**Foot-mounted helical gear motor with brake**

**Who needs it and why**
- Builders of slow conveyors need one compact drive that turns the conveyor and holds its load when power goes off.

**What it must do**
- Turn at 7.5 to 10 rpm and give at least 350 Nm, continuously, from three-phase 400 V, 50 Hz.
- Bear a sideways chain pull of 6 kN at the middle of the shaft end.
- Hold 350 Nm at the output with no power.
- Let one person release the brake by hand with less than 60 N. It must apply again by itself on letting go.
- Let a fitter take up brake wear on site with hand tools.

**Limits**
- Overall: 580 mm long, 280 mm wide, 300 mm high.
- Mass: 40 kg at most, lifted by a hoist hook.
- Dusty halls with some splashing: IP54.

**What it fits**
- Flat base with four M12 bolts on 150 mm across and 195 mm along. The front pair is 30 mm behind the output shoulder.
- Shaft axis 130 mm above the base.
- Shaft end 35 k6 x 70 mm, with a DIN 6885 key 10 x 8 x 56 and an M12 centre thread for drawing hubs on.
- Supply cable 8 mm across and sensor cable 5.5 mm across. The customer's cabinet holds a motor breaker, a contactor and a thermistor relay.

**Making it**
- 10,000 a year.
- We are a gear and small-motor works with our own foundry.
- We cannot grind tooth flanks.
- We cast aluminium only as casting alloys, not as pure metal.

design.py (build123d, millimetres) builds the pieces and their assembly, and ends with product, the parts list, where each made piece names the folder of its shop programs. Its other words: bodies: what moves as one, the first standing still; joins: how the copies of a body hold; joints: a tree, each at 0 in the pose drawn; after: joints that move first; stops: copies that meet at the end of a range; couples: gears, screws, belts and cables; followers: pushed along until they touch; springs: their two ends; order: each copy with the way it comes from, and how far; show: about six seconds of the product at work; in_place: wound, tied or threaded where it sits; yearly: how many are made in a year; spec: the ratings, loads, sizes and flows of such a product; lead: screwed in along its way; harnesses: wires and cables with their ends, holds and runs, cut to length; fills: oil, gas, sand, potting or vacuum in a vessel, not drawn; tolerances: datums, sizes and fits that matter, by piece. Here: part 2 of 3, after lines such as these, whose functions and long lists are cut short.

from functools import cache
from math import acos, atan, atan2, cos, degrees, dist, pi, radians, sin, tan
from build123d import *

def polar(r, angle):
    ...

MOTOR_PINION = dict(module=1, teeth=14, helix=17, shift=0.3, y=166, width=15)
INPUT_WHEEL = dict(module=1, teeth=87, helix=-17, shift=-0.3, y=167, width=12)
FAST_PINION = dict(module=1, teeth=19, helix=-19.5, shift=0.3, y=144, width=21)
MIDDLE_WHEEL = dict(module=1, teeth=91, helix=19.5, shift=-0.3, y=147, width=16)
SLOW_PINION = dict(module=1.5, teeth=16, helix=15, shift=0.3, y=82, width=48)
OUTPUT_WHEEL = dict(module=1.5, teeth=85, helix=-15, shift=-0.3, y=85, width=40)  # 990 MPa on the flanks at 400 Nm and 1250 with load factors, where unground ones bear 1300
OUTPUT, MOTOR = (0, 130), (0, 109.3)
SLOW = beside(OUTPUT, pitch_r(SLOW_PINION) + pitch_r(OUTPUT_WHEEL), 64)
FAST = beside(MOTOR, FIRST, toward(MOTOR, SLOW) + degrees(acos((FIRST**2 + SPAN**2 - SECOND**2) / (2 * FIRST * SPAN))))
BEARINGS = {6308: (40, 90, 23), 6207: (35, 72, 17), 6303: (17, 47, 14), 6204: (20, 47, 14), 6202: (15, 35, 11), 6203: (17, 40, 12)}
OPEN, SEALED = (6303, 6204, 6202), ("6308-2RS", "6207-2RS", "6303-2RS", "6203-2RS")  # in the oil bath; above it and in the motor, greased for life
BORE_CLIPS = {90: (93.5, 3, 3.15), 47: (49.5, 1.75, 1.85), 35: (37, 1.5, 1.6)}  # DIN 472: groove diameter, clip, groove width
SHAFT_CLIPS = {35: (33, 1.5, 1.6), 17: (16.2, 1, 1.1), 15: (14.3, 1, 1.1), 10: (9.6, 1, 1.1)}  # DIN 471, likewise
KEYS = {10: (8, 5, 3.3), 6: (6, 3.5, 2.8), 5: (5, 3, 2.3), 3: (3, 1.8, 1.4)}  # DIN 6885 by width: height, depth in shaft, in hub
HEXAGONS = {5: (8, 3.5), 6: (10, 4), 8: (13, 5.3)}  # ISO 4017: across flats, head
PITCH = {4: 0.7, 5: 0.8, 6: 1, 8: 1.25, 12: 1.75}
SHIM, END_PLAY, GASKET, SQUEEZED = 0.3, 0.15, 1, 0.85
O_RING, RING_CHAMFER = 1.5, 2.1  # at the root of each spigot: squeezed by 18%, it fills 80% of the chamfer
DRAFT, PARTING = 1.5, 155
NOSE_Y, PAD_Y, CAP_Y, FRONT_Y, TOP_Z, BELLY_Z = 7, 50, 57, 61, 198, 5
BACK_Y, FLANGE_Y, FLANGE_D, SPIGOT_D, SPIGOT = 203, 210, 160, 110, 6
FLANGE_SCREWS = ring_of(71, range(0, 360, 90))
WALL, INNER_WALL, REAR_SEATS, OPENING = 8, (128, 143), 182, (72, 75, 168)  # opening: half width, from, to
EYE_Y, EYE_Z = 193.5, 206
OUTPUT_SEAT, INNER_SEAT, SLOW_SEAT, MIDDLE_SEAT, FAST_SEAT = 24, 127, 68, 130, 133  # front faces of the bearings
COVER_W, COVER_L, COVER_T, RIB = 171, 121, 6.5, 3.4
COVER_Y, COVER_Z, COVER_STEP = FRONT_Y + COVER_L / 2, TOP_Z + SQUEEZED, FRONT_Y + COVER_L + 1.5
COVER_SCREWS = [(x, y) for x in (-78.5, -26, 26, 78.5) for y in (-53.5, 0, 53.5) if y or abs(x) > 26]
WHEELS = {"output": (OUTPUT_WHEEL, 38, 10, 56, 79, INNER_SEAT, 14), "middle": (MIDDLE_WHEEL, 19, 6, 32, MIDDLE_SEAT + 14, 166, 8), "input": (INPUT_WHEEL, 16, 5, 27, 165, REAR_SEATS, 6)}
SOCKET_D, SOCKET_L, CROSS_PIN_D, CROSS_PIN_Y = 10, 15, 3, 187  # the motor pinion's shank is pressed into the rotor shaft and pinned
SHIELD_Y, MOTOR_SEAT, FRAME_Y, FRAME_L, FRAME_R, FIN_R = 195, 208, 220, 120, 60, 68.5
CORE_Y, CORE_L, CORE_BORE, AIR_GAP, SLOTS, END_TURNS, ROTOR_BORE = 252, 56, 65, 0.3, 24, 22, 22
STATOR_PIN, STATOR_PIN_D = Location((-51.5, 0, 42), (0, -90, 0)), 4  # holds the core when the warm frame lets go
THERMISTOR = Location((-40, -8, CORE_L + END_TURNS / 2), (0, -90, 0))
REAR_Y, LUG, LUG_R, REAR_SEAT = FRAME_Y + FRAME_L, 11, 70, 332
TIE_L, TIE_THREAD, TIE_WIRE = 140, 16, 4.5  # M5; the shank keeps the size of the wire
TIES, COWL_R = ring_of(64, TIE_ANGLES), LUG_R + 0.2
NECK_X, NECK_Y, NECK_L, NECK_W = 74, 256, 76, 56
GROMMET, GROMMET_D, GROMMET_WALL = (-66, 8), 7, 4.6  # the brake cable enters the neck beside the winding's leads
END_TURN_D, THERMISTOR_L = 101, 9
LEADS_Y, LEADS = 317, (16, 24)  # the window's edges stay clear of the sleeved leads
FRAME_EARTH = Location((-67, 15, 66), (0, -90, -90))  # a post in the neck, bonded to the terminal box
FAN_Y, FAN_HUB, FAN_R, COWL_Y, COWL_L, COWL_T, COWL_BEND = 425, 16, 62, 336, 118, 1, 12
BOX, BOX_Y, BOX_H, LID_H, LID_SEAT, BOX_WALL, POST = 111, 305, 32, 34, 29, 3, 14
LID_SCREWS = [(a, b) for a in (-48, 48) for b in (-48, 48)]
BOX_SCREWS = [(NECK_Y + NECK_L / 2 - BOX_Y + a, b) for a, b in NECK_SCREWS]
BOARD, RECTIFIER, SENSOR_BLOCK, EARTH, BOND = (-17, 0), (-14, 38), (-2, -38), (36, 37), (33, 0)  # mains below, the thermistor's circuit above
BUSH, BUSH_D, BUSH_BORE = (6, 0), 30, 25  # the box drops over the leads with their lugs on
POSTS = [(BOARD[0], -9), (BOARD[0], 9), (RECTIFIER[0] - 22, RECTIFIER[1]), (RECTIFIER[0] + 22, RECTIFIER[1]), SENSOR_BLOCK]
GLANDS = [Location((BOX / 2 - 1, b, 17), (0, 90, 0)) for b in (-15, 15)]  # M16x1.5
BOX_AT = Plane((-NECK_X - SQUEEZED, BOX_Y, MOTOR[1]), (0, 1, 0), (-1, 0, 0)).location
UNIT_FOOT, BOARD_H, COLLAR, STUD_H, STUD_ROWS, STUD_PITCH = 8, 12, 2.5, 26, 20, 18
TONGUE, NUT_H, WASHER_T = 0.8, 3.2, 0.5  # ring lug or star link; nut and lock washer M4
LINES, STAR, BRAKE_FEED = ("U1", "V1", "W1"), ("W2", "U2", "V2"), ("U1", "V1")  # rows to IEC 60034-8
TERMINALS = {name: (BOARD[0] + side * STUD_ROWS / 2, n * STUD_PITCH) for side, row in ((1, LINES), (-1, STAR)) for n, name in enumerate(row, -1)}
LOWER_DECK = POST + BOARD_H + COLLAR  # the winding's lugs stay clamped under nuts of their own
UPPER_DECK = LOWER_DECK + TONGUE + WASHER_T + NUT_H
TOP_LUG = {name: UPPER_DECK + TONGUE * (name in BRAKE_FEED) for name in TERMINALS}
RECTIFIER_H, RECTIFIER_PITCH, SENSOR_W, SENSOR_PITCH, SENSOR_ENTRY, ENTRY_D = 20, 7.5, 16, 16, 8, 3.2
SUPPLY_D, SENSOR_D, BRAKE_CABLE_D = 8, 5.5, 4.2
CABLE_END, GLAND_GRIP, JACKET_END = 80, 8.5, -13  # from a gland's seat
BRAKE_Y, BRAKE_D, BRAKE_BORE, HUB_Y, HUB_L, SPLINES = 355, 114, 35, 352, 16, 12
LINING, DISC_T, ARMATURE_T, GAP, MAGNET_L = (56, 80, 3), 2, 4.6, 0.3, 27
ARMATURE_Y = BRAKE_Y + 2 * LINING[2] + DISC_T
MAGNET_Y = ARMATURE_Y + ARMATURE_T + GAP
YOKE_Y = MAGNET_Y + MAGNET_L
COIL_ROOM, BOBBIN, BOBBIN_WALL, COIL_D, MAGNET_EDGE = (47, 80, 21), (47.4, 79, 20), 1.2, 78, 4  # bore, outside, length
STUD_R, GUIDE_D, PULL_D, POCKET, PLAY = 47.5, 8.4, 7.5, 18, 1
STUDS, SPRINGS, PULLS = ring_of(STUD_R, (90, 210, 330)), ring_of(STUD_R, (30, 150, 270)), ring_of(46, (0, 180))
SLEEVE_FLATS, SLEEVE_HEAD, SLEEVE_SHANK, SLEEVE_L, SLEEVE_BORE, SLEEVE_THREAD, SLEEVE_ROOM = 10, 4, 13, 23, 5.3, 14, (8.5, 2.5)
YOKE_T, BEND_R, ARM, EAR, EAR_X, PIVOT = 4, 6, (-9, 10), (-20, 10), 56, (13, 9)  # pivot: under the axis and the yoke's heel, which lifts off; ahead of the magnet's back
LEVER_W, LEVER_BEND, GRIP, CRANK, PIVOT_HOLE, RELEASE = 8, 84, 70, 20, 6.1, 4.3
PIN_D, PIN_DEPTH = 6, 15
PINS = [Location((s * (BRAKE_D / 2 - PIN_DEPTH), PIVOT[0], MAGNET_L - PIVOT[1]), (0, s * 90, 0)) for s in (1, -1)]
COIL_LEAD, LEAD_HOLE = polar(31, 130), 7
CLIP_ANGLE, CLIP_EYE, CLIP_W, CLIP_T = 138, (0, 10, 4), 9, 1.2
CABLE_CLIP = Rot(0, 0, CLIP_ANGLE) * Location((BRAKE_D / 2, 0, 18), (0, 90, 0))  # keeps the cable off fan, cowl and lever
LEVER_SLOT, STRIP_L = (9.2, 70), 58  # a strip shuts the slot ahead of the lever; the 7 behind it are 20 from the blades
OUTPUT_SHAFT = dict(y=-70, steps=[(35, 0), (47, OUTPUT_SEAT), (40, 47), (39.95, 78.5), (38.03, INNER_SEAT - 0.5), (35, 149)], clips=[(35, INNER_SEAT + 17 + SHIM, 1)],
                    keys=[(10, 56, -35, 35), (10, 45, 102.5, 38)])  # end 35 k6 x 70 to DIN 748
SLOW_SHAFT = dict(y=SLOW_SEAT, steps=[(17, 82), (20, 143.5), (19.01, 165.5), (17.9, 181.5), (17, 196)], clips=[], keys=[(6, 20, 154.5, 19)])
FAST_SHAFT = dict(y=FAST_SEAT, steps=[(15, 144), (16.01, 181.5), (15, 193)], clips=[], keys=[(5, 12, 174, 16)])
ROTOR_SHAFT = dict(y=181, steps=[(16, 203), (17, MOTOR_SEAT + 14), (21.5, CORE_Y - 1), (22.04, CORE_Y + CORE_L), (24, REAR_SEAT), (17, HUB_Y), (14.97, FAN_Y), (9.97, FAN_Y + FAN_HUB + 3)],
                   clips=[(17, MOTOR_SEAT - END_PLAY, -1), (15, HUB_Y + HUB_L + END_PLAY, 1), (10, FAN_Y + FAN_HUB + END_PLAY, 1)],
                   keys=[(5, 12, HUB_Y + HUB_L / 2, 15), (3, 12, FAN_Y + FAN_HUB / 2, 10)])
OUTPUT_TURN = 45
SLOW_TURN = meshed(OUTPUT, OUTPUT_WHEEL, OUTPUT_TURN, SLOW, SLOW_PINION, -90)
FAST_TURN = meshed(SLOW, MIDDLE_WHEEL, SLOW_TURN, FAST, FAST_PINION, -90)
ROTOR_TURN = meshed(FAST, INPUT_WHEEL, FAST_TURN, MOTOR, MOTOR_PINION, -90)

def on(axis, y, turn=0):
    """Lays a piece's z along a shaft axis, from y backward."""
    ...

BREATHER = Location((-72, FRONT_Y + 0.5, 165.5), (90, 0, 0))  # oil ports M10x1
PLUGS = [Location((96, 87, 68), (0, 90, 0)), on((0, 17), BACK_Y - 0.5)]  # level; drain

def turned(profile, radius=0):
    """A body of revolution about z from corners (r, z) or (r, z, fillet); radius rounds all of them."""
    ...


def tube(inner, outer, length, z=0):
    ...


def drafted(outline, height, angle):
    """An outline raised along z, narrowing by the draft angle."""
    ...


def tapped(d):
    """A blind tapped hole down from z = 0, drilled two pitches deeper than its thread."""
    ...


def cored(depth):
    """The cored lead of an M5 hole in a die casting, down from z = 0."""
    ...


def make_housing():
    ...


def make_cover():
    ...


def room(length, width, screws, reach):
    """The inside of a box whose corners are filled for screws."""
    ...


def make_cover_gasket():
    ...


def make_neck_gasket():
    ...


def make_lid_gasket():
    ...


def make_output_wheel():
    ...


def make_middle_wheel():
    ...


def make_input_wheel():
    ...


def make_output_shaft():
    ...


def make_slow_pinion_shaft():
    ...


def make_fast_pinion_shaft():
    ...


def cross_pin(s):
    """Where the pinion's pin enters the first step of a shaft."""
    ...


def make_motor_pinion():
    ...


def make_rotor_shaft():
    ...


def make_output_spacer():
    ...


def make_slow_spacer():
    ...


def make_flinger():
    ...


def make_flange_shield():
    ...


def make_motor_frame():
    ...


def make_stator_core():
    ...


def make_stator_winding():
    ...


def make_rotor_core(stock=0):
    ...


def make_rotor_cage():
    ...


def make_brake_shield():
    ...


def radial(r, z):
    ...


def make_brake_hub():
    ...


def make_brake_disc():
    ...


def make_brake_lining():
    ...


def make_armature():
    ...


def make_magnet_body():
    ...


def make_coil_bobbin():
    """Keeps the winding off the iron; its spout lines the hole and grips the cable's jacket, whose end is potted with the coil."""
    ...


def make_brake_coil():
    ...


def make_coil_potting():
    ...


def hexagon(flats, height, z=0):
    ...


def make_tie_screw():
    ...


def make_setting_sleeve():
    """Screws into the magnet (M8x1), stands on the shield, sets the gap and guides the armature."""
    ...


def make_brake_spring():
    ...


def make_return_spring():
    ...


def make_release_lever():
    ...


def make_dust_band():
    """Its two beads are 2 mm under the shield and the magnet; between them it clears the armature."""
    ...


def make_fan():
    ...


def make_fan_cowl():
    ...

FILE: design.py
def strip_section():
    """An H that grips both edges of the cowl's slot."""
    x, inner, outer = LEVER_SLOT[0] / 2, COWL_R, COWL_R + COWL_T
    side = [(x + 2, inner - 1.3), (x + 2, inner - 0.3), (x, inner - 0.1), (x, outer - 0.2), (x + 2, outer - 0.4), (x + 2, outer + 0.8)]
    return side + [(-a, b) for a, b in side[::-1]]


def make_slot_strip():
    with BuildPart() as strip:
        with BuildSketch():
            Polygon(*strip_section(), align=None)
        extrude(amount=STRIP_L)
    return strip.part


def tray(depth):
    """The shell of the terminal box or its lid, from the rim at z = 0 upward."""
    with BuildPart() as shell:
        with BuildSketch():
            RectangleRounded(BOX, BOX, 6)
        extrude(amount=depth, taper=DRAFT)
        fillet(shell.edges().group_by(Axis.Z)[-1], 1.5)
        add(drafted(room(BOX - 2 * BOX_WALL, BOX - 2 * BOX_WALL, LID_SCREWS, 5), depth - BOX_WALL, 2), mode=Mode.SUBTRACT)
        fillet(shell.edges(Select.LAST).group_by(Axis.Z)[-1], 0.8)
    return shell.part


def box_holes():
    with BuildPart() as holes:
        with BuildSketch(Plane.XY.offset(BOX_WALL)):
            with Locations(BUSH):
                Circle(BUSH_D / 2)
            with Locations(*BOX_SCREWS):
                Circle(2.9)
        extrude(amount=-BOX_WALL, taper=3)
    return holes.solids()


def terminal_box_casting():
    with BuildPart() as box:
        add(Location((0, 0, BOX_H), (180, 0, 0)) * tray(BOX_H))
        with BuildSketch(), Locations(*POSTS, EARTH, BOND):
            Circle(4.8)
        extrude(amount=POST, taper=2)
        with BuildSketch(Plane.XY.offset(2)), Locations((BOX / 2 - 4.5, 0)):  # thread for the glands
            RectangleRounded(6, 56, 1.5)
        extrude(amount=BOX_H - 4, taper=2)
        add(box_holes(), mode=Mode.SUBTRACT)
        with Locations(*[(*p, BOX_H) for p in LID_SCREWS]):
            add(cored(12), mode=Mode.SUBTRACT)
        with BuildSketch(), GridLocations(BOX, BOX, 2, 2):  # corners cored out under the threads
            RectangleRounded(20, 20, 3)
        extrude(amount=15, taper=3, mode=Mode.SUBTRACT)
    return box.part


def make_terminal_box():
    with BuildPart() as box:
        add(terminal_box_casting())
        with Locations(*[(*p, POST) for p in POSTS + [EARTH, BOND]]):
            add(tapped(4), mode=Mode.SUBTRACT)
        with Locations(*[(*p, BOX_H) for p in LID_SCREWS]):
            add(tapped(5), mode=Mode.SUBTRACT)
        with Locations(*GLANDS):
            add([tube(0, 16, 8, -8), tube(0, 23, 2)], mode=Mode.SUBTRACT)
    return box.part


def lid_holes():
    return [Pos(*p) * turned([(0, 0), (3.6, 0), (2.75, LID_SEAT), (0, LID_SEAT)]) for p in LID_SCREWS]


def make_terminal_lid():
    with BuildPart() as lid:
        add(tray(LID_H))
        with BuildSketch(Plane.XY.offset(LID_H - BOX_WALL)), Locations(*[(a * 0.94, b * 0.94) for a, b in LID_SCREWS]):
            RectangleRounded(16, 16, 5)
        extrude(amount=-5, taper=5)
        with BuildSketch(), Locations((0, -BOX / 2 - 1)):  # rib on the upper side
            RectangleRounded(4.5, 7, 1.5)
        extrude(amount=LID_SEAT, taper=DRAFT)
        with BuildSketch(Plane.XY.offset(LID_H)), GridLocations(BOX, BOX, 2, 2):  # sunk corners
            RectangleRounded(31, 31, 7)
        extrude(amount=LID_SEAT - LID_H, taper=3, mode=Mode.SUBTRACT)
        add(lid_holes(), mode=Mode.SUBTRACT)
    return lid.part


def ball_track(number, play=0):
    """The balls as one ring"""
    d, outer, width = BEARINGS[number]
    return Pos(0, 0, width / 2) * Torus((d + outer) / 4, 0.14 * (outer - d) + play, mode=Mode.PRIVATE)


def make_inner_ring(number):
    d, outer, width = BEARINGS[number]
    with BuildPart() as ring:
        add(tube(d, d + 0.32 * (outer - d), width))
        add(ball_track(number, 0.05), mode=Mode.SUBTRACT)
    return ring.part


def make_outer_ring(number):
    d, outer, width = BEARINGS[number]
    with BuildPart() as ring:
        add([tube(outer - 0.32 * (outer - d), outer, width), tube(d + 0.32 * (outer - d) + 0.1, outer, width - 0.6, 0.3), ball_track(number)])
    return ring.part


def make_wave_washer():
    """Three waves, drawn 0.1 into the bearing and the shield."""
    rims = [Edge.make_spline([(*polar(r, a), 0.8 + 0.9 * cos(radians(3 * a))) for a in range(0, 360, 15)], periodic=True) for r in (16.5, 19.5)]
    with BuildPart() as washer:
        add(Solid.extrude(Face.make_surface_from_curves(*rims), (0, 0, 0.4)))
    return washer.part


def circlip(floor, free_edge, thick):
    """An open ring between its groove's floor and its free edge, with two eyes for the pliers."""
    wide = abs(floor - free_edge) / 2
    with BuildPart() as clip:
        add(tube(*sorted((floor, free_edge)), thick))
        with PolarLocations(free_edge / 2, 2, 160, 80):
            add(tube(0, 1.3 * wide, thick))
            Hole(0.3 * wide)
        Box(floor, wide, 10, align=(Align.MAX, Align.CENTER, Align.CENTER), mode=Mode.SUBTRACT)
    return clip.part


def make_bore_clip(d):
    return circlip(BORE_CLIPS[d][0], 0.89 * d, BORE_CLIPS[d][1])


def make_shaft_clip(d):
    return circlip(SHAFT_CLIPS[d][0], 1.1 * d + 2, SHAFT_CLIPS[d][1])


def make_key(width, length):
    with BuildPart() as key:
        with BuildSketch(Plane.YZ):
            SlotOverall(length, width, rotation=90)
        extrude(amount=KEYS[width][0])
    return key.part


def make_output_seal():
    with BuildPart() as seal:
        add(turned([(23.5, 1), (25.5, 1), (26, 2), (30, 2), (32.5, 0.3), (38, 0.3), (38.3, 0), (44.3, 0), (45, 0.7), (45, 10), (42.5, 10), (42.5, 3.5), (27, 3.5), (27, 8), (23.5, 8)]))
        for r, depth in ((39.5, 1), (30.5, 2.5)):
            with PolarLocations(r, 12, 15):
                Box(2.4, 1.6, 2 * depth, mode=Mode.SUBTRACT)
    return seal.part


def make_rotor_seal(d):
    r = d / 2
    return turned([(r, 1), (r + 2.5, 1), (r + 2.5, 5), (15.5, 5), (15.5, 0), (17.5, 0), (17.5, 7), (r, 7)])


def make_cap(d):
    return turned([(0, 0), (d / 2 - 0.7, 0), (d / 2, 0.7), (d / 2, 7), (d / 2 - 2, 7), (d / 2 - 2, 2), (0, 2)])


def make_hex_screw(d, length):
    with BuildPart() as screw:
        add([hexagon(*HEXAGONS[d]), tube(0, d, length, -length)])
    return screw.part


def make_socket_screw(d, length, head, high, key):
    with BuildPart() as screw:
        add([tube(0, head, high), tube(0, d, length, -length)])
        chamfer(screw.edges().sort_by(Axis.Z)[-1], 0.4)
        add(hexagon(key, high, 0.45 * high), mode=Mode.SUBTRACT)
    return screw.part


def make_lock_nut():
    with BuildPart() as nut:
        add([hexagon(8, 4.7), tube(0, 7.2, 6.2)])
        Hole(2.5)
    return nut.part


def make_breather():
    with BuildPart() as breather:
        add([tube(0, 10, 8, -8), tube(0, 14.5, 2.5), hexagon(12, 4.5, 2.5), tube(0, 11.5, 15)])
        fillet(breather.edges().sort_by(Axis.Z)[-1], 1.5)
        add([tube(0, 4, 18, -8), Location((0, 0, 8.5), (90, 0, 0)) * tube(0, 1.5, 7)], mode=Mode.SUBTRACT)
    return breather.part


def make_eyebolt():
    with BuildPart() as eyebolt:
        add(turned([(0, -13), (4, -13), (4, 0), (10, 0), (10, 3), (6, 7), (0, 7)]))
        with Locations((0, 0, 18.5)):
            Torus(13.5, 4.5, rotation=(0, 90, 0))
    return eyebolt.part


def make_gland(cable):
    """Tightened on its cable."""
    with BuildPart() as gland:
        add([hexagon(19, 5), turned([(0, -8), (8, -8), (8, 5.5), (10.6, 5.5), (10.6, 19), (7.6, 25), (0, 25)])])
        Hole(cable / 2)
    return gland.part


def make_grommet(bore, hole, wall):
    with BuildPart() as grommet:
        add(tube(bore, hole + 3, wall + 2.8, -wall - 1.4))
        add(tube(hole, hole + 3, wall, -wall), mode=Mode.SUBTRACT)
    return grommet.part


def make_cable_clip():
    """Band and liner as one, closed on the cable"""
    _, reach, high = CLIP_EYE
    with BuildPart() as clip:
        with BuildSketch(Plane.YZ):
            Polygon((-CLIP_W / 2, 0), (reach, 0), (reach, CLIP_T), (-CLIP_W / 2, CLIP_T), align=None)
            with Locations((reach, high)):
                Circle(high)
                Circle(BRAKE_CABLE_D / 2, mode=Mode.SUBTRACT)
        extrude(amount=CLIP_W / 2, both=True)
        Hole(2.25)
    return clip.part


def make_sensor_block():
    """Two poles that run along x, each with a clamping screw at both ends."""
    with BuildPart() as block:
        with BuildSketch():
            Rectangle(SENSOR_W, SENSOR_PITCH)
        extrude(amount=UNIT_FOOT)
        with BuildSketch(), GridLocations(0, SENSOR_PITCH, 1, 2):
            RectangleRounded(SENSOR_W, 8, 1)
        extrude(amount=14)
        with Locations((0, 0, SENSOR_ENTRY)), GridLocations(SENSOR_W, SENSOR_PITCH, 2, 2):
            Cylinder(ENTRY_D / 2, 14, rotation=(0, 90, 0), mode=Mode.SUBTRACT)
        with Locations((0, 0, 14)), GridLocations(SENSOR_W / 2, SENSOR_PITCH, 2, 2):
            Hole(2, 2.5)
        Hole(2.25)
    return block.part


def make_terminal_board():
    """Its two screws lie sunk, away from the lugs."""
    with BuildPart() as board:
        with BuildSketch():
            RectangleRounded(32, 50, 3)
        extrude(amount=BOARD_H)
        with GridLocations(STUD_ROWS, STUD_PITCH, 2, 3):
            add([tube(0, 4, STUD_H), hexagon(7, COLLAR, BOARD_H)])
        with Locations((0, 0, BOARD_H)), GridLocations(0, STUD_PITCH, 1, 2):
            CounterBoreHole(2.25, 4, BOARD_H - UNIT_FOOT)
    return board.part


def make_terminal_nut():
    with BuildPart() as nut:
        add(hexagon(7, NUT_H))
        Hole(2)
    return nut.part


def make_star_link():
    with BuildPart() as link:
        with BuildSketch():
            SlotCenterToCenter(2 * STUD_PITCH, 8, rotation=90)
        extrude(amount=TONGUE)
        with GridLocations(0, STUD_PITCH, 1, 3):
            Hole(2.25)
    return link.part


def make_rectifier():
    """Four spring terminals open upward: two for the mains, then plus and minus."""
    with BuildPart() as rectifier:
        for length, high in ((54, UNIT_FOOT), (34, RECTIFIER_H)):
            with BuildSketch():
                RectangleRounded(length, 20, 2)
            extrude(amount=high)
        with GridLocations(44, 0, 2, 1):
            Hole(2.25)
        with Locations((0, 0, RECTIFIER_H)), GridLocations(RECTIFIER_PITCH, 0, 4, 1):
            Hole(ENTRY_D / 2, 8)
            with Locations((0, 5)):  # for the screwdriver that opens the spring
                Box(3.5, 2, 8, mode=Mode.SUBTRACT)
    return rectifier.part


def key_at(axis, turn, s, n):
    width, _, y, d = s["keys"][n]
    return on(axis, y, turn) * Pos(d / 2 - KEYS[width][1], 0, 0)


def round_motor(y, places):
    return [on(MOTOR, y) * Pos(*p) for p in places]


if __name__ == "__main__":
    seats_6303, seats_6202 = [on(SLOW, SLOW_SEAT), on(SLOW, REAR_SEATS)], [on(FAST, FAST_SEAT), on(FAST, REAR_SEATS)]
    lid_at = BOX_AT * Pos(0, 0, BOX_H + SQUEEZED)
    earths = [BOX_AT * Pos(*EARTH, POST), BOX_AT * Pos(*BOND, POST), on(MOTOR, FRAME_Y) * FRAME_EARTH]
    lugs = [BOX_AT * Pos(*p, high + TONGUE) for deck in ([LOWER_DECK] * 6, TOP_LUG.values()) for p, high in zip(TERMINALS.values(), deck)]
    sunk = (GASKET - SQUEEZED) / 2
    assembly = Compound(children=[
        Location() * make_housing(),  # Housing-1
        Location((0, COVER_Y, TOP_Z - sunk)) * make_cover_gasket(),  # Cover gasket-1
        Location((0, COVER_Y, COVER_Z)) * make_cover(),  # Cover-1
        *[Location((x, COVER_Y + y, COVER_Z + COVER_T)) * make_hex_screw(6, 16) for x, y in COVER_SCREWS],  # Cover screw
        Location((0, EYE_Y, EYE_Z), (0, 0, 4)) * make_eyebolt(),  # Eyebolt-1
        BREATHER * make_breather(),  # Breather-1
        *[place * make_socket_screw(10, 8, 14, 3, 5) for place in PLUGS],  # Oil plug
        on(OUTPUT, NOSE_Y + 0.3) * make_output_seal(),  # Output seal-1
        on(SLOW, CAP_Y) * make_cap(47),  # Large cap-1
        on(FAST, CAP_Y) * make_cap(35),  # Small cap-1
        on(OUTPUT, OUTPUT_SHAFT["y"], OUTPUT_TURN) * make_output_shaft(),  # Output shaft-1
        key_at(OUTPUT, OUTPUT_TURN, OUTPUT_SHAFT, 0) * make_key(10, 56),  # Output key-1
        key_at(OUTPUT, OUTPUT_TURN, OUTPUT_SHAFT, 1) * make_key(10, 45),  # Key 10-1
        on(OUTPUT, WHEELS["output"][4], OUTPUT_TURN) * make_output_wheel(),  # Output wheel-1
        on(OUTPUT, OUTPUT_SEAT + 23) * make_output_spacer(),  # Output spacer-1
        on(OUTPUT, OUTPUT_SEAT) * make_inner_ring(6308),  # Bearing 6308-2RS inner-1
        on(OUTPUT, OUTPUT_SEAT) * make_outer_ring(6308),  # Bearing 6308-2RS outer-1
        on(OUTPUT, INNER_SEAT) * make_inner_ring(6207),  # Bearing 6207-2RS inner-1
        on(OUTPUT, INNER_SEAT) * make_outer_ring(6207),  # Bearing 6207-2RS outer-1
        on(OUTPUT, OUTPUT_SEAT - END_PLAY - 3) * make_bore_clip(90),  # Bore circlip 90-1
        on(OUTPUT, INNER_SEAT + 17) * tube(35, 45, SHIM),  # Shim 45-1
        on(OUTPUT, INNER_SEAT + 17 + SHIM) * make_shaft_clip(35),  # Shaft circlip 35-1
        on(SLOW, SLOW_SEAT, SLOW_TURN) * make_slow_pinion_shaft(),  # Slow pinion shaft-1
        key_at(SLOW, SLOW_TURN, SLOW_SHAFT, 0) * make_key(6, 20),  # Key 6-1
        on(SLOW, WHEELS["middle"][4], SLOW_TURN) * make_middle_wheel(),  # Middle wheel-1
        on(SLOW, WHEELS["middle"][5]) * make_slow_spacer(),  # Slow spacer-1
        *[place * make_inner_ring(6303) for place in seats_6303],  # Bearing 6303 inner
        *[place * make_outer_ring(6303) for place in seats_6303],  # Bearing 6303 outer
        on(SLOW, MIDDLE_SEAT) * make_inner_ring(6204),  # Bearing 6204 inner-1
        on(SLOW, MIDDLE_SEAT) * make_outer_ring(6204),  # Bearing 6204 outer-1
        on(SLOW, SLOW_SEAT - SHIM) * tube(37, 47, SHIM),  # Shim 47-1
        *[place * make_bore_clip(47) for place in (on(SLOW, SLOW_SEAT - SHIM - END_PLAY - 1.75), on(MOTOR, MOTOR_SEAT + 14 + END_PLAY))],  # Bore circlip 47
        on(FAST, FAST_SEAT, FAST_TURN) * make_fast_pinion_shaft(),  # Fast pinion shaft-1
        *[place * make_key(5, 12) for place in (key_at(FAST, FAST_TURN, FAST_SHAFT, 0), key_at(MOTOR, ROTOR_TURN, ROTOR_SHAFT, 0))],  # Key 5
        on(FAST, WHEELS["input"][4], FAST_TURN) * make_input_wheel(),  # Input wheel-1
        *[place * make_inner_ring(6202) for place in seats_6202],  # Bearing 6202 inner
        *[place * make_outer_ring(6202) for place in seats_6202],  # Bearing 6202 outer
        on(FAST, FAST_SEAT - SHIM) * tube(25, 35, SHIM),  # Shim 35-1
        on(FAST, FAST_SEAT - SHIM - END_PLAY - 1.5) * make_bore_clip(35),  # Bore circlip 35-1
        on(MOTOR, FLANGE_Y) * make_flange_shield(),  # Flange shield-1
        *[place * make_hex_screw(8, 22) for place in round_motor(FRAME_Y, FLANGE_SCREWS)],  # Flange screw
        on(MOTOR, SHIELD_Y) * make_rotor_seal(16),  # Motor seal-1
        on(MOTOR, MOTOR_SEAT) * make_inner_ring(6303),  # Bearing 6303-2RS inner-1
        on(MOTOR, MOTOR_SEAT) * make_outer_ring(6303),  # Bearing 6303-2RS outer-1
        *[on(MOTOR, y) * Torus((SPIGOT_D + O_RING) / 2, O_RING / 2) for y in (FRAME_Y + 0.55, REAR_Y - 0.55, FLANGE_Y - 0.55)],  # O-ring
        on(MOTOR, FRAME_Y) * make_motor_frame(),  # Motor frame-1
        on(MOTOR, CORE_Y) * make_stator_core(),  # Stator core-1
        on(MOTOR, CORE_Y) * make_stator_winding(),  # Stator winding-1
        on(MOTOR, CORE_Y) * THERMISTOR * tube(0, 3, THERMISTOR_L),  # Thermistor-1
        on(MOTOR, CORE_Y) * STATOR_PIN * tube(2.4, STATOR_PIN_D, 8),  # Stator pin-1
        on(MOTOR, ROTOR_SHAFT["y"], ROTOR_TURN) * make_rotor_shaft(),  # Rotor shaft-1
        on(MOTOR, CORE_Y) * make_rotor_core(),  # Rotor core-1
        on(MOTOR, CORE_Y) * make_rotor_cage(),  # Rotor cage-1
        on(MOTOR, SHIELD_Y - 4) * make_flinger(),  # Flinger-1
        on(MOTOR, MOTOR_PINION["y"], ROTOR_TURN) * make_motor_pinion(),  # Motor pinion-1
        on(MOTOR, ROTOR_SHAFT["y"], ROTOR_TURN) * cross_pin(ROTOR_SHAFT) * tube(1.8, CROSS_PIN_D, 16, -16),  # Pinion pin-1
        key_at(MOTOR, ROTOR_TURN, ROTOR_SHAFT, 1) * make_key(3, 12),  # Key 3-1
        on(MOTOR, FAN_Y + FAN_HUB + END_PLAY, ROTOR_TURN) * make_shaft_clip(10),  # Shaft circlip 10-1
        on(MOTOR, MOTOR_SEAT - END_PLAY - 1) * make_shaft_clip(17),  # Shaft circlip 17-1
        on(MOTOR, HUB_Y + HUB_L + END_PLAY, ROTOR_TURN) * make_shaft_clip(15),  # Shaft circlip 15-1
        on(MOTOR, REAR_SEAT) * make_inner_ring(6203),  # Bearing 6203-2RS inner-1
        on(MOTOR, REAR_SEAT) * make_outer_ring(6203),  # Bearing 6203-2RS outer-1
        on(MOTOR, REAR_SEAT + 12) * make_wave_washer(),  # Wave washer-1
        on(MOTOR, REAR_Y) * make_brake_shield(),  # Brake shield-1
        *[place * make_tie_screw() for place in round_motor(REAR_Y + LUG, TIES)],  # Tie screw
        on(MOTOR, HUB_Y, ROTOR_TURN) * make_brake_hub(),  # Brake hub-1
        on(MOTOR, BRAKE_Y + LINING[2], ROTOR_TURN) * make_brake_disc(),  # Brake disc-1
        *[on(MOTOR, y) * make_brake_lining() for y in (BRAKE_Y, ARMATURE_Y - LINING[2])],  # Brake lining
        on(MOTOR, ARMATURE_Y) * make_armature(),  # Armature-1
        on(MOTOR, MAGNET_Y) * make_magnet_body(),  # Magnet body-1
        on(MOTOR, MAGNET_Y) * make_coil_bobbin(),  # Coil bobbin-1
        on(MOTOR, MAGNET_Y) * make_brake_coil(),  # Brake coil-1
        on(MOTOR, MAGNET_Y) * make_coil_potting(),  # Coil potting-1
        on(MOTOR, YOKE_Y - 7.5) * make_rotor_seal(15),  # Brake seal-1
        *[place * make_brake_spring() for place in round_motor(MAGNET_Y - GAP, SPRINGS)],  # Brake spring
        *[place * make_setting_sleeve() for place in round_motor(BRAKE_Y, STUDS)],  # Setting sleeve
        *[place * make_socket_screw(5, 50, 8.5, 5, 4) for place in round_motor(YOKE_Y, STUDS)],  # Brake screw, thread lock
        *[place * make_lock_nut() for place in round_motor(YOKE_Y + YOKE_T, PULLS)],  # Lock nut
        on(MOTOR, YOKE_Y, 180) * make_release_lever(),  # Release lever-1
        *[on(MOTOR, MAGNET_Y) * place * Pos(0, 0, 1) * tube(0, PIN_D, 24) for place in PINS],  # Pivot pin
        *[place * Rot(180, 0, 0) * make_hex_screw(5, 45) for place in round_motor(ARMATURE_Y - PLAY - 1, PULLS)],  # Pull screw
        *[place * tube(5.3, 10, 1) for place in round_motor(ARMATURE_Y - PLAY - 1, PULLS)],  # Pull washer
        *[place * make_return_spring() for place in round_motor(ARMATURE_Y - PLAY, PULLS)],  # Return spring
        on(MOTOR, REAR_Y + LUG) * make_dust_band(),  # Dust band-1
        on(MOTOR, MAGNET_Y) * CABLE_CLIP * make_cable_clip(),  # Cable clip-1
        on(MOTOR, MAGNET_Y) * CABLE_CLIP * Pos(0, 0, CLIP_T) * make_socket_screw(4, 8, 7, 4, 3),  # Clip screw, thread lock-1
        on(MOTOR, FAN_Y, ROTOR_TURN) * make_fan(),  # Fan-1
        on(MOTOR, COWL_Y) * make_fan_cowl(),  # Fan cowl-1
        on(MOTOR, COWL_Y, 180) * make_slot_strip(),  # Slot strip-1
        *[on(MOTOR, REAR_Y) * place * make_socket_screw(4, 8, 7, 4, 3) for place in radial(COWL_R + COWL_T, LUG / 2)],  # Cowl screw, thread lock
        on(MOTOR, NECK_Y + NECK_L) * Pos(*GROMMET) * make_grommet(4, GROMMET_D, GROMMET_WALL),  # Grommet-1
        BOX_AT * Pos(NECK_Y + NECK_L / 2 - BOX_Y, 0, sunk - GASKET) * make_neck_gasket(),  # Neck gasket-1
        BOX_AT * make_terminal_box(),  # Terminal box-1
        *[BOX_AT * Pos(*p, BOX_WALL) * make_socket_screw(5, 12, 8.5, 5, 4) for p in BOX_SCREWS],  # Box screw
        BOX_AT * Pos(*BOARD, POST) * make_terminal_board(),  # Terminal board-1
        BOX_AT * Pos(*RECTIFIER, POST) * make_rectifier(),  # Rectifier-1
        BOX_AT * Pos(*SENSOR_BLOCK, POST) * make_sensor_block(),  # Thermistor terminal-1
        BOX_AT * Pos(*BUSH, BOX_WALL) * make_grommet(BUSH_BORE, BUSH_D, BOX_WALL),  # Lead grommet-1
        *[BOX_AT * Pos(*p, POST + 8) * make_socket_screw(4, 16, 7, 4, 3) for p in POSTS],  # Board screw
        *[place * tube(4.3, 9, WASHER_T) for place in lugs],  # Terminal washer
        *[place * Pos(0, 0, WASHER_T) * make_terminal_nut() for place in lugs],  # Terminal nut
        BOX_AT * Pos(*TERMINALS["U2"], UPPER_DECK) * make_star_link(),  # Star link-1
        *[place * Pos(0, 0, TONGUE) * tube(4.3, 8, WASHER_T) for place in earths],  # Earth lock washer
        *[place * Pos(0, 0, TONGUE + WASHER_T) * make_socket_screw(4, 8, 7, 4, 3) for place in earths],  # Earth screw
        BOX_AT * GLANDS[1] * make_gland(SUPPLY_D),  # Cable gland-1
        BOX_AT * GLANDS[0] * make_gland(SENSOR_D),  # Sensor cable gland-1
        BOX_AT * Pos(0, 0, BOX_H - sunk) * make_lid_gasket(),  # Lid gasket-1
        lid_at * make_terminal_lid(),  # Terminal lid-1
        *[lid_at * Pos(*p, LID_SEAT) * tube(5.3, 10, 0.6) for p in LID_SCREWS],  # Lid lock washer
        *[lid_at * Pos(*p, LID_SEAT + 0.6) * make_hex_screw(5, 40) for p in LID_SCREWS],  # Lid screw
    ])


def copies(name, last, first=1):
    return [f"{name}-{n}" for n in range(first, last + 1)]


def rings(number, n=1):
    return [f"Bearing {number} inner-{n}", f"Bearing {number} outer-{n}"]


def put(what, *path):
    return {"put": [what] if isinstance(what, str) else what, "path": path}


def front(travel):
    return (0, -travel, 0)


def back(travel):
    return (0, travel, 0)


def left(travel):
    return (-travel, 0, 0)


def up(travel):
    return (0, 0, travel)


def outward(angle, travel=20):
    return (polar(travel, angle)[0], 0, -polar(travel, angle)[1])


def in_motor(p, y):
    return (p[0], y, MOTOR[1] - p[1])


def in_box(a, b, c):
    return tuple((BOX_AT * Pos(a, b, c)).position)


def led(*points):
    return [in_box(*p) for p in points]


def point(place, *offset):
    return tuple((place * Pos(*offset)).position)


def ring_lug(copy, at, angle, after):
    """Its barrel points toward the glands at 0 degrees, and downward at 90."""
    a, b = polar(1, angle)
    return {"on": copy, "by": "ring M4", "at": at, "out": (0, a, -b), "row": OUT, "after": after}


def on_stud(name, high, angle, after):
    return ring_lug("Terminal board-1", in_box(*TERMINALS[name], high), angle, after)


def in_rectifier(pitches):
    return {"on": "Rectifier-1", "by": "ferrule", "at": in_box(RECTIFIER[0] + pitches * RECTIFIER_PITCH, RECTIFIER[1], POST + RECTIFIER_H),
            "out": OUT, "row": ALONG, "pitch": RECTIFIER_PITCH, "after": "Terminal nut-1"}


def in_sensor_block(side, after):
    return {"on": "Thermistor terminal-1", "by": "ferrule", "at": in_box(SENSOR_BLOCK[0] + side * SENSOR_W / 2, SENSOR_BLOCK[1], POST + SENSOR_ENTRY),
            "out": back(side), "row": up(1), "pitch": SENSOR_PITCH, "after": after}


def winding_leads(name, y, trunk, fork, along, angle, tails):
    """Three leads, brazed to the winding and laced to its end turns, in a glass sleeve as far as the fork."""
    return {"name": name, "after": "Box screw-1",
            "ends": {"winding": {"on": "Stator winding-1", "by": "lead", "at": in_motor((-END_TURN_D / 2, 0), y), "out": OUT},
                     **{t: on_stud(t, LOWER_DECK, angle, "Board screw-1") for t in tails}},
            "holds": {"fork": {"at": in_box(*fork), "along": along}},
            "runs": [{"via": ["winding", *trunk, "fork"], "cover": "white sleeve"}, *[["fork", length, t] for t, length in tails.items()]],
            "wires": [[t, f"winding.{n}", f"{t}.1", f"0.75 mm2 silicone {COLOURS[t[0]]}", PHASE_AMPS] for n, t in enumerate(tails, 1)]}


def rectifier_lead(terminal, pitches, *way):
    return {"name": f"Rectifier lead {terminal}", "after": "Terminal nut-1",
            "ends": {"stud": on_stud(terminal, UPPER_DECK, 135, "Terminal nut-1"), "ac": in_rectifier(pitches)},
            "runs": [["stud", *way, "ac"]], "wires": [[terminal, "stud.1", "ac.1", f"0.75 mm2 silicone {COLOURS[terminal[0]]}", COIL_AMPS]]}


def site_cable(name, gland, place, kind, d, size, cores, ends, ways):
    """The installer's cable, cut short outside; its jacket reaches 5 past the gland into the box. Cores: net, terminal, colour, amps."""
    outside, grip, strip = [point(BOX_AT * place, 0, 0, z) for z in (CABLE_END, GLAND_GRIP, JACKET_END)]
    return {"name": name, "after": gland,
            "ends": {"cabinet": {"by": "open", "at": outside, "out": AHEAD}, "strip": {"by": "strip", "at": strip, "along": AHEAD}, **ends},
            "holds": {"gland": {"by": gland, "at": grip, "along": AHEAD}},
            "runs": [["cabinet", CABLE_END - GLAND_GRIP, "gland", GLAND_GRIP - JACKET_END, "strip"], *[["strip", *way, end] for end, way in ways.items()]],
            "cables": [{"kind": kind, "d": d, "from": "cabinet", "to": "strip", "cores": [[net, str(n), str(n), colour, amps] for n, (net, _, colour, amps) in enumerate(cores, 1)]}],
            "wires": [[net, f"strip.{n}", pin, f"{size} {colour}", amps] for n, (net, pin, colour, amps) in enumerate(cores, 1)]}


PAINT, BRIGHT, GEAR_STEEL, CORE_STEEL = "#6b828c paint", "steel", "case-hardening steel 16MnCr5", "electrical steel M400-50A"
MADE = {
    ("cast iron", PAINT): ["Housing", "Flange shield", "Brake shield"],
    ("aluminium A380", PAINT): ["Cover", "Motor frame", "Terminal box", "Terminal lid"],
    ("aluminium A356", "aluminium"): ["Rotor cage"],
    (GEAR_STEEL, BRIGHT): ["Output wheel", "Middle wheel", "Input wheel", "Motor pinion", "Slow pinion shaft", "Fast pinion shaft"],
    ("steel C45", BRIGHT): ["Output shaft", "Rotor shaft"],
    ("mild steel S235", BRIGHT): ["Output spacer", "Slow spacer"],
    ("mild steel S235", "blackened steel"): ["Armature", "Brake disc"],
    ("steel C45", "zinc steel"): ["Release lever"],
    ("ductile iron", "zinc steel"): ["Magnet body"],
    ("free-cutting steel 11SMnPb30", "zinc steel"): ["Setting sleeve"],
    ("cold-heading steel C10C", "zinc steel"): ["Tie screw"],
    ("sintered steel", BRIGHT): ["Brake hub"],
    ("spring steel", "blackened steel"): ["Brake spring", "Return spring"],
    ("steel DC01", PAINT): ["Fan cowl"],
    (CORE_STEEL, BRIGHT): ["Stator core", "Rotor core"],
    ("copper winding", "copper"): ["Stator winding", "Brake coil"],
    ("cast epoxy", "black plastic"): ["Coil potting"],
    ("bakelite", "brown plastic"): ["Brake lining"],  # phenolic friction compound, friction 0.28 to 0.35
    ("PA6 V0", "white plastic"): ["Coil bobbin"],
    ("PA6-GF30", "black plastic"): ["Fan"],
    ("rubber NBR", "#5d737d plastic"): ["Cover gasket"],  # black; like screws, plugs and caps it takes its colour when the whole unit is painted
    ("rubber NBR", "black rubber"): ["Neck gasket", "Lid gasket", "Flinger", "Dust band", "Slot strip"],
}


def threaded(name, d, pitch, length, material, grams):
    return {"bought": name, "finish": PAINT, "material": material, "grams": grams, "threads": [{"male": True, "d": d, "pitch": pitch, "from": [0, 0, 0], "to": [0, 0, -length]}]}

PIECES = {
    **{name: {"folder": name.lower().replace(" ", "_"), "material": material, "finish": finish} for (material, finish), names in MADE.items() for name in names},
    **{f"Bearing {number} {ring}": {"bought": f"BEARING {number}", "material": "bearing steel 100Cr6", "finish": BRIGHT} for number in OPEN + SEALED for ring in ("inner", "outer")},
    **{f"Bore circlip {d}": {"bought": f"circlip DIN 472 {d} x {s[1]}", "material": "spring steel", "finish": "blackened steel", "flexible": True} for d, s in BORE_CLIPS.items()},
    **{f"Shaft circlip {d}": {"bought": f"circlip DIN 471 {d} x {s[1]}", "material": "spring steel", "finish": "blackened steel", "flexible": True} for d, s in SHAFT_CLIPS.items()},
    **{f"Shim {d}": {"bought": f"shim ring DIN 988 {d - 10} x {d} x {SHIM}, chosen to fit", "material": "steel", "finish": BRIGHT} for d in (35, 45, 47)},
    **{name: {"bought": f"parallel key DIN 6885 A {size}", "material": "steel C45", "finish": BRIGHT}
       for name, size in {"Output key": "10 x 8 x 56", "Key 10": "10 x 8 x 45, hardened", "Key 6": "6 x 6 x 20, hardened", "Key 5": "5 x 5 x 12", "Key 3": "3 x 3 x 12"}.items()},
    **{name: {"bought": size, "finish": PAINT} for name, size in {"Cover screw": "ISO4017 M6x16", "Flange screw": "ISO4017 M8x22", "Lid screw": "ISO4017 M5x40"}.items()},
    **{name: {"bought": size} for name, size in {
        "Box screw": "ISO4762 M5x12", "Board screw": "ISO4762 M4x16", "Cowl screw, thread lock": "ISO4762 M4x8", "Earth screw": "ISO4762 M4x8",
        "Brake screw, thread lock": "ISO4762 M5x50", "Pivot pin": "ISO2338 6x24", "Lock nut": "ISO7040 M5", "Pull screw": "ISO4017 M5x45", "Pull washer": "ISO7089 M5",
        "Clip screw, thread lock": "ISO4762 M4x8", "Terminal washer": "DIN137 M4", "Cable gland": "GLAND M16"}.items()},
    "Eyebolt": threaded("eyebolt DIN 580 M8", 8, 1.25, 13, "steel", 60),
    "Breather": threaded("breather valve M10x1", 10, 1, 8, "brass", 18),
    "Oil plug": threaded("screw plug DIN 908 M10x1 with sealing coat", 10, 1, 8, "steel", 8),
    "Sensor cable gland": {**threaded("cable gland M16x1.5 with reducing seal, for cables of 3 to 7", 16, 1.5, 8, "PA6", 8), "finish": "black plastic"},
    "Output seal": {"bought": "radial shaft seal DIN 3760 AS 47 x 90 x 10, packed with grease", "material": "rubber NBR", "finish": "#4a4c45 plastic"},
    "Motor seal": {"bought": "radial shaft seal DIN 3760 A 16 x 35 x 7", "material": "rubber NBR", "finish": "black rubber"},
    "Brake seal": {"bought": "radial shaft seal DIN 3760 A 15 x 35 x 7, packed with grease", "material": "rubber NBR", "finish": "black rubber"},
    "O-ring": {"bought": f"ORING {SPIGOT_D}x{O_RING}"},
    "Wave washer": {"bought": "wave spring washer for ball bearings 33 x 39 x 0.4, 3.5 high when free, 120 N at 2", "material": "spring steel", "finish": "blackened steel", "flexible": True},
    "Pinion pin": {"bought": "spring pin ISO 8752 3 x 16", "material": "spring steel", "finish": "blackened steel"},
    "Stator pin": {"bought": "spring pin ISO 8752 4 x 8", "material": "spring steel", "finish": "blackened steel"},
    "Thermistor": {"bought": "triple PTC thermistor DIN 44082, 150 C", "material": "cast epoxy", "finish": "black plastic"},
    "Thermistor terminal": {"bought": "terminal block, 2 poles, 2.5 mm2, 450 V", "material": "PA6", "finish": "white plastic", "grams": 8},
    "Terminal nut": {"bought": "ISO4032 M4", "material": "brass", "finish": "brass"},
    "Star link": {"bought": "star link for motor terminal blocks, 3 studs M4", "material": "brass", "finish": "brass"},
    "Cable clip": {"bought": "P-clip DIN 3016, 4 x 9, with silicone liner", "material": "steel", "finish": "zinc steel", "grams": 3},
    "Earth lock washer": {"bought": "serrated lock washer DIN 6798 A 4.3", "material": "spring steel", "finish": "zinc steel"},
    "Lid lock washer": {"bought": "serrated lock washer DIN 6798 A 5.3", "material": "spring steel", "finish": PAINT},
    "Lead grommet": {"bought": f"cable grommet {BUSH_BORE} x {BUSH_D}", "material": "rubber NBR", "finish": "black rubber"},
    "Large cap": {"bought": "sealing end cap 47 x 7", "material": "rubber NBR", "finish": "#566a75 paint"},
    "Small cap": {"bought": "sealing end cap 35 x 7", "material": "rubber NBR", "finish": "#4f5d62 paint"},
    "Grommet": {"bought": "cable grommet 4 x 7", "material": "rubber NBR", "finish": "black rubber"},
    "Terminal board": {"bought": "motor terminal block, 6 studs M4, 500 V", "material": "bakelite", "finish": "white plastic", "grams": 45},
    "Rectifier": {"bought": "half-wave brake rectifier 400 V AC to 180 V DC 1 A with varistors", "material": "PA6", "finish": "black plastic", "grams": 35},
}
PIECES["Setting sleeve"]["threads"] = [{"male": True, "d": 8, "pitch": 1, "from": [0, 0, SLEEVE_L], "to": [0, 0, SLEEVE_SHANK]}]
PIECES["Tie screw"]["threads"] = [{"male": True, "d": 5, "pitch": PITCH[5], "from": [0, 0, -TIE_L], "to": [0, 0, TIE_THREAD - TIE_L]}]
PIECES["Flange shield"]["threads"] = [{"male": False, "d": 5, "pitch": PITCH[5], "from": [*p, FRAME_Y - FLANGE_Y], "to": [*p, 0]} for p in TIES]
PIECES["Magnet body"]["threads"] = [{"male": False, "d": 8, "pitch": 1, "from": [*p, SLEEVE_ROOM[1]], "to": [*p, SLEEVE_THREAD]} for p in STUDS]
PIECES["Terminal board"]["threads"] = [{"male": True, "d": 4, "pitch": PITCH[4], "from": [a - BOARD[0], b, STUD_H], "to": [a - BOARD[0], b, BOARD_H + COLLAR]} for a, b in TERMINALS.values()]

SEATS = {"Output shaft-1": [("6308-2RS", 1), ("6207-2RS", 1)], "Slow pinion shaft-1": [(6303, 1), (6204, 1), (6303, 2)],
         "Fast pinion shaft-1": [(6202, 1), (6202, 2)], "Rotor shaft-1": [("6303-2RS", 1), ("6203-2RS", 1)]}


def turning(name, *others):
    return [name, *[rings(*seat)[0] for seat in SEATS[name]], *others]


def fit(at, size, ra=1.6, position=0.025):
    return {"at": at, "size": size, "position": position, "ra": ra}


def journals(s, *sizes):
    """The fit of each step of a shaft, from its front."""
    return {"features": [fit((0, d / 2, end - 8 - s["y"]), size, 0.4) for (d, end), size in zip(s["steps"], sizes) if size]}


K5, K6, SNUG, TIGHT = (0, 0.013), (0, 0.018), (-0.012, 0.013), (0, 0.008)
ALONG, AHEAD, OUT, IN = (0, 1, 0), (0, -1, 0), (-1, 0, 0), (1, 0, 0)

# Wiring, linked in star for 400 V
PHASE_AMPS, DELTA_AMPS, COIL_AMPS, SENSOR_AMPS = 1.15, 2, 0.16, 0.002
COLOURS = {"U": "brown", "V": "black", "W": "grey"}
HARNESSES = [
    winding_leads("Winding starts", LEADS_Y + 3, [38], (15, 0, 13.6), OUT, 0, {"U1": 35, "V1": 27, "W1": 35}),
    winding_leads("Winding finishes", LEADS_Y - 3, [68, *led((5, 0, 4), (-8, 0, 9))], (-32, 0, 8), AHEAD, 180, {"U2": 33, "V2": 40, "W2": 40}),  # under the board, between its posts
    # The thermistor's pair has its own sleeve; it lies captive under its terminal, between post and wall, away from the studs
    {"name": "Thermistor", "after": "Box screw-1",
     "ends": {"bead": {"on": "Thermistor-1", "by": "lead", "at": point(on(MOTOR, CORE_Y) * THERMISTOR, 0, 0, THERMISTOR_L), "out": OUT}, "block": in_sensor_block(-1, "Board screw-5")},
     "runs": [{"via": ["bead", 126, *led((11, -7, -3), (11, -9, 8), (12, -22, 10), (9, -45, 7), (-24, -46, 8), (-29, -39, 20)), "block"], "cover": "sleeve", "dressed": True}],
     "wires": [[f"TP{n}", f"bead.{n}", f"block.{n}", "0.25 mm2 PTFE black", SENSOR_AMPS] for n in (1, 2)]},
    # Earth across the neck's gasket; the three earth posts are masked from paint
    {"name": "Bond", "after": "Box screw-1",
     "ends": {"frame": ring_lug("Motor frame-1", point(on(MOTOR, FRAME_Y) * FRAME_EARTH), -45, "Cowl screw, thread lock-4"), "box": ring_lug("Terminal box-1", in_box(*BOND, POST), 215, "Box screw-1")},
     "runs": [{"via": ["frame", 54, *led((0, -4, -3), (3, -7, 11), (11, -11, 18)), "box"], "dressed": True}],
     "wires": [["PE", "frame.1", "box.1", "1.5 mm2 silicone green-yellow"]]},
    # The bend between clip and grommet lets the magnet follow the linings' wear; the ferrules are crimped after threading
    {"name": "Brake", "after": "Dust band-1",
     "ends": {"coil": {"on": "Brake coil-1", "by": "lead", "at": in_motor(COIL_LEAD, MAGNET_Y + COIL_ROOM[2] - BOBBIN_WALL), "out": ALONG},
              "strip": {"by": "strip", "at": in_box(4.5, 8, 12), "along": OUT}, "dc": {**in_rectifier(1), "fitted_in_place": True}},
     "holds": {"spout": {"by": "Coil bobbin-1", "at": in_motor(COIL_LEAD, YOKE_Y - 2), "along": ALONG},
               "clip": {"by": "Cable clip-1", "at": point(on(MOTOR, MAGNET_Y) * CABLE_CLIP, *CLIP_EYE), "along": AHEAD},
               "grommet": {"by": "Grommet-1", "at": in_motor(GROMMET, NECK_Y + NECK_L - GROMMET_WALL / 2), "along": AHEAD}},
     "runs": [["coil", 5.2, "spout", 62, "clip", 67, in_motor(polar(65, 160), BRAKE_Y), "grommet", 34, "strip"],
              ["strip", 64, *led((6, 22, 22), (4, 29, 38), (-3, 33, 49)), "dc"]],
     "cables": [{"kind": "2x0.5 PTFE cable", "d": BRAKE_CABLE_D, "from": "coil", "to": "strip", "cores": [["B+", "1", "1", "red", COIL_AMPS], ["B-", "2", "2", "blue", COIL_AMPS]]}],
     "wires": [["B+", "strip.1", "dc.1", "0.5 mm2 PTFE red", COIL_AMPS], ["B-", "strip.2", "dc.2", "0.5 mm2 PTFE blue", COIL_AMPS]]},
    rectifier_lead("U1", -1.5, 66, *led((-17, 0, 42), (-18, 22, 52))),
    rectifier_lead("V1", -0.5, 45, *led((-17, 18, 39), (-17, 30, 47))),
    # L1, L2 and L3 from the motor breaker and contactor; the earth core is the longest, and pulls out last
    site_cable("Supply", "Cable gland-1", GLANDS[1], "4x1.5 grey cable", SUPPLY_D, "1.5 mm2 flex",
               [*[(t, f"{t}.1", COLOURS[t[0]], DELTA_AMPS) for t in LINES], ("PE", "PE.1", "green-yellow", 0)],
               {**{t: on_stud(t, TOP_LUG[t], 0, "Cable gland-1") for t in LINES}, "PE": ring_lug("Terminal box-1", in_box(*EARTH, POST), 190, "Cable gland-1")},
               {"U1": [66, *led((29, 2, 28), (20, -14, 37))], "V1": [53, in_box(23, 7, 35)], "W1": [49, in_box(23, 17, 35)], "PE": [80, *led((32, 23, 24), (30, 29, 42), (19, 35, 41), (17, 34, 24))]}),
    # To the thermistor relay; the screen is earthed in the cabinet, and cut back under a sleeve here
    site_cable("Sensor cable", "Sensor cable gland-1", GLANDS[0], "2x0.5 grey screened cable", SENSOR_D, "0.5 mm2",
               [("TP1", "block.1", "white", SENSOR_AMPS), ("TP2", "block.2", "brown", SENSOR_AMPS)],
               {"block": in_sensor_block(1, "Sensor cable gland-1")}, {"block": [46, in_box(30, -32, 20)]}),
]

product = {
    "name": "Helical gear motor with brake",
    "yearly": 10000,
    "pieces": PIECES,
    "bodies": {
        "frame": ["Housing-1"],
        "rotor": turning("Rotor shaft-1", "Rotor core-1", "Rotor cage-1", "Motor pinion-1", "Pinion pin-1", "Flinger-1", "Brake hub-1", "Fan-1", "Key 5-2", "Key 3-1",
                         "Shaft circlip 10-1", "Shaft circlip 15-1", "Shaft circlip 17-1"),
        "fast": turning("Fast pinion shaft-1", "Input wheel-1", "Key 5-1"),
        "slow": turning("Slow pinion shaft-1", "Middle wheel-1", "Key 6-1", "Slow spacer-1"),
        "output": turning("Output shaft-1", "Output wheel-1", "Key 10-1", "Output key-1", "Output spacer-1", "Shim 45-1", "Shaft circlip 35-1"),
        "disc": ["Brake disc-1", *copies("Brake lining", 2)],
        "armature": ["Armature-1"],
        "lever": ["Release lever-1"],
        **{f"pull {n}": [f"Pull screw-{n}", f"Pull washer-{n}", f"Lock nut-{n}"] for n in (1, 2)},
    },
    "joins": [
        # Inner rings, seals, caps, pins and the output key are drawn at their nominal size, without their interference; all outer rings slide in H7 bores
        *[[rings(*seat)[0], name, "press"] for name, seats in SEATS.items() for seat in seats],
        *[[name, "Housing-1", "press"] for name in ("Output seal-1", "Large cap-1", "Small cap-1")],
        *[[name, "Rotor shaft-1", "press"] for name in ("Rotor core-1", "Motor pinion-1", "Pinion pin-1", "Flinger-1", "Fan-1")],
        ["Output wheel-1", "Output shaft-1", "press"], ["Middle wheel-1", "Slow pinion shaft-1", "press"], ["Input wheel-1", "Fast pinion shaft-1", "press"],
        ["Output key-1", "Output shaft-1", "press"], ["Motor seal-1", "Flange shield-1", "press"], ["Stator core-1", "Motor frame-1", "press"],
        ["Dust band-1", "Magnet body-1", "press"], ["Grommet-1", "Motor frame-1", "snap"], ["Rotor cage-1", "Rotor core-1", "overmould"],
        ["Brake seal-1", "Magnet body-1", "press"], ["Stator pin-1", "Motor frame-1", "press"], ["Lead grommet-1", "Terminal box-1", "snap"], ["Slot strip-1", "Fan cowl-1", "press"],
        ["Thermistor-1", "Stator winding-1", "glue"], ["Stator winding-1", "Stator core-1", "glue"], ["Coil potting-1", "Magnet body-1", "glue"],
        ["Brake coil-1", "Coil potting-1", "glue"], ["Coil bobbin-1", "Coil potting-1", "glue"],
        *[[name, "Brake disc-1", "glue"] for name in copies("Brake lining", 2)], *[[name, "Magnet body-1", "press"] for name in copies("Pivot pin", 2)],
    ],
    "joints": [
        {"name": "motor", "type": "hinge", "on": "frame", "moves": "rotor", "at": in_motor((0, 0), MOTOR_SEAT), "axis": ALONG, "after": {"release": RELEASE}},
        *[{"name": name, "type": "hinge", "on": "frame", "moves": name, "at": (x, FAST_SEAT, z), "axis": ALONG} for name, (x, z) in (("fast", FAST), ("slow", SLOW), ("output", OUTPUT))],
        # Ranges are those of a newly set brake. The gap wears to 0.6; the sleeves take up 1.9 in all and the pull nuts set the play, both drawn locked
        {"name": "release", "type": "hinge", "on": "frame", "moves": "lever", "at": in_motor((0, PIVOT[0]), YOKE_Y - PIVOT[1]), "axis": OUT, "range": [0, RELEASE]},
        *[{"name": f"pull {n}", "type": "slide", "on": "frame", "moves": f"pull {n}", "at": in_motor(p, YOKE_Y), "axis": ALONG, "range": [0, PLAY + GAP]} for n, p in enumerate(PULLS, 1)],
        {"name": "lift", "type": "slide", "on": "frame", "moves": "armature", "at": in_motor((0, 0), ARMATURE_Y), "axis": ALONG, "range": [0, GAP]},
        {"name": "float", "type": "slide", "on": "rotor", "moves": "disc", "at": in_motor((0, 0), BRAKE_Y), "axis": ALONG, "range": [0, GAP], "after": {"release": RELEASE}},
    ],
    "stops": [{"joint": "release", "at": 0, "between": ["Release lever-1", "Magnet body-1"]}, {"joint": "lift", "at": GAP, "between": ["Armature-1", "Magnet body-1"]}],
    "couples": [
        {"follows": "fast", "drive": "motor", "ratio": -MOTOR_PINION["teeth"] / INPUT_WHEEL["teeth"], "between": ["Input wheel-1", "Motor pinion-1"]},
        {"follows": "slow", "drive": "fast", "ratio": -FAST_PINION["teeth"] / MIDDLE_WHEEL["teeth"], "between": ["Middle wheel-1", "Fast pinion shaft-1"]},
        {"follows": "output", "drive": "slow", "ratio": -SLOW_PINION["teeth"] / OUTPUT_WHEEL["teeth"], "between": ["Output wheel-1", "Slow pinion shaft-1"]},
    ],
    "followers": [
        *[{"joint": f"pull {n}", "between": [f"Lock nut-{n}", "Release lever-1"], "toward": -1} for n in (1, 2)],
        {"joint": "lift", "between": ["Armature-1", "Pull washer-1"], "toward": -1},
    ],
    "springs": [
        *[{"copy": f"Brake spring-{n}", "from": ["armature", in_motor(p, MAGNET_Y - GAP)], "to": ["frame", in_motor(p, MAGNET_Y + POCKET)]} for n, p in enumerate(SPRINGS, 1)],
        *[{"copy": f"Return spring-{n}", "from": [f"pull {n}", in_motor(p, ARMATURE_Y - PLAY)], "to": ["frame", in_motor(p, MAGNET_Y + POCKET)]} for n, p in enumerate(PULLS, 1)],
    ],
    "harnesses": HARNESSES,
    "order": [
        {"put": ["Housing-1"]},
        # The housing stands output upward. The wheels go in at 150 C, under their temper, and slide and turn on their seats until they cool;
        # the rear journals then enter their inner rings with less than half the bearings' static rating
        put(rings(6303, 2), front(190)), put(rings(6202, 2), front(190)),
        put("Input wheel-1", front(20), up(200)),
        {"group": "fast shaft", "steps": [{"put": ["Fast pinion shaft-1"]}, put(rings(6202), front(20)), put("Key 5-1", outward(FAST_TURN))]},
        put("@fast shaft", front(200)), put("Shim 35-1", front(140)), put("Bore circlip 35-1", front(140)),
        put("Slow spacer-1", front(20), up(160)), put("Middle wheel-1", left(-2.5), up(45), (-22, 0, 25), up(140)),
        {"group": "slow shaft", "steps": [{"put": ["Slow pinion shaft-1"]}, put(rings(6204), back(70)), put("Key 6-1", outward(SLOW_TURN))]},
        put("@slow shaft", front(200)), put(rings(6303), front(80)), put("Shim 47-1", front(80)), put("Bore circlip 47-1", front(80)),
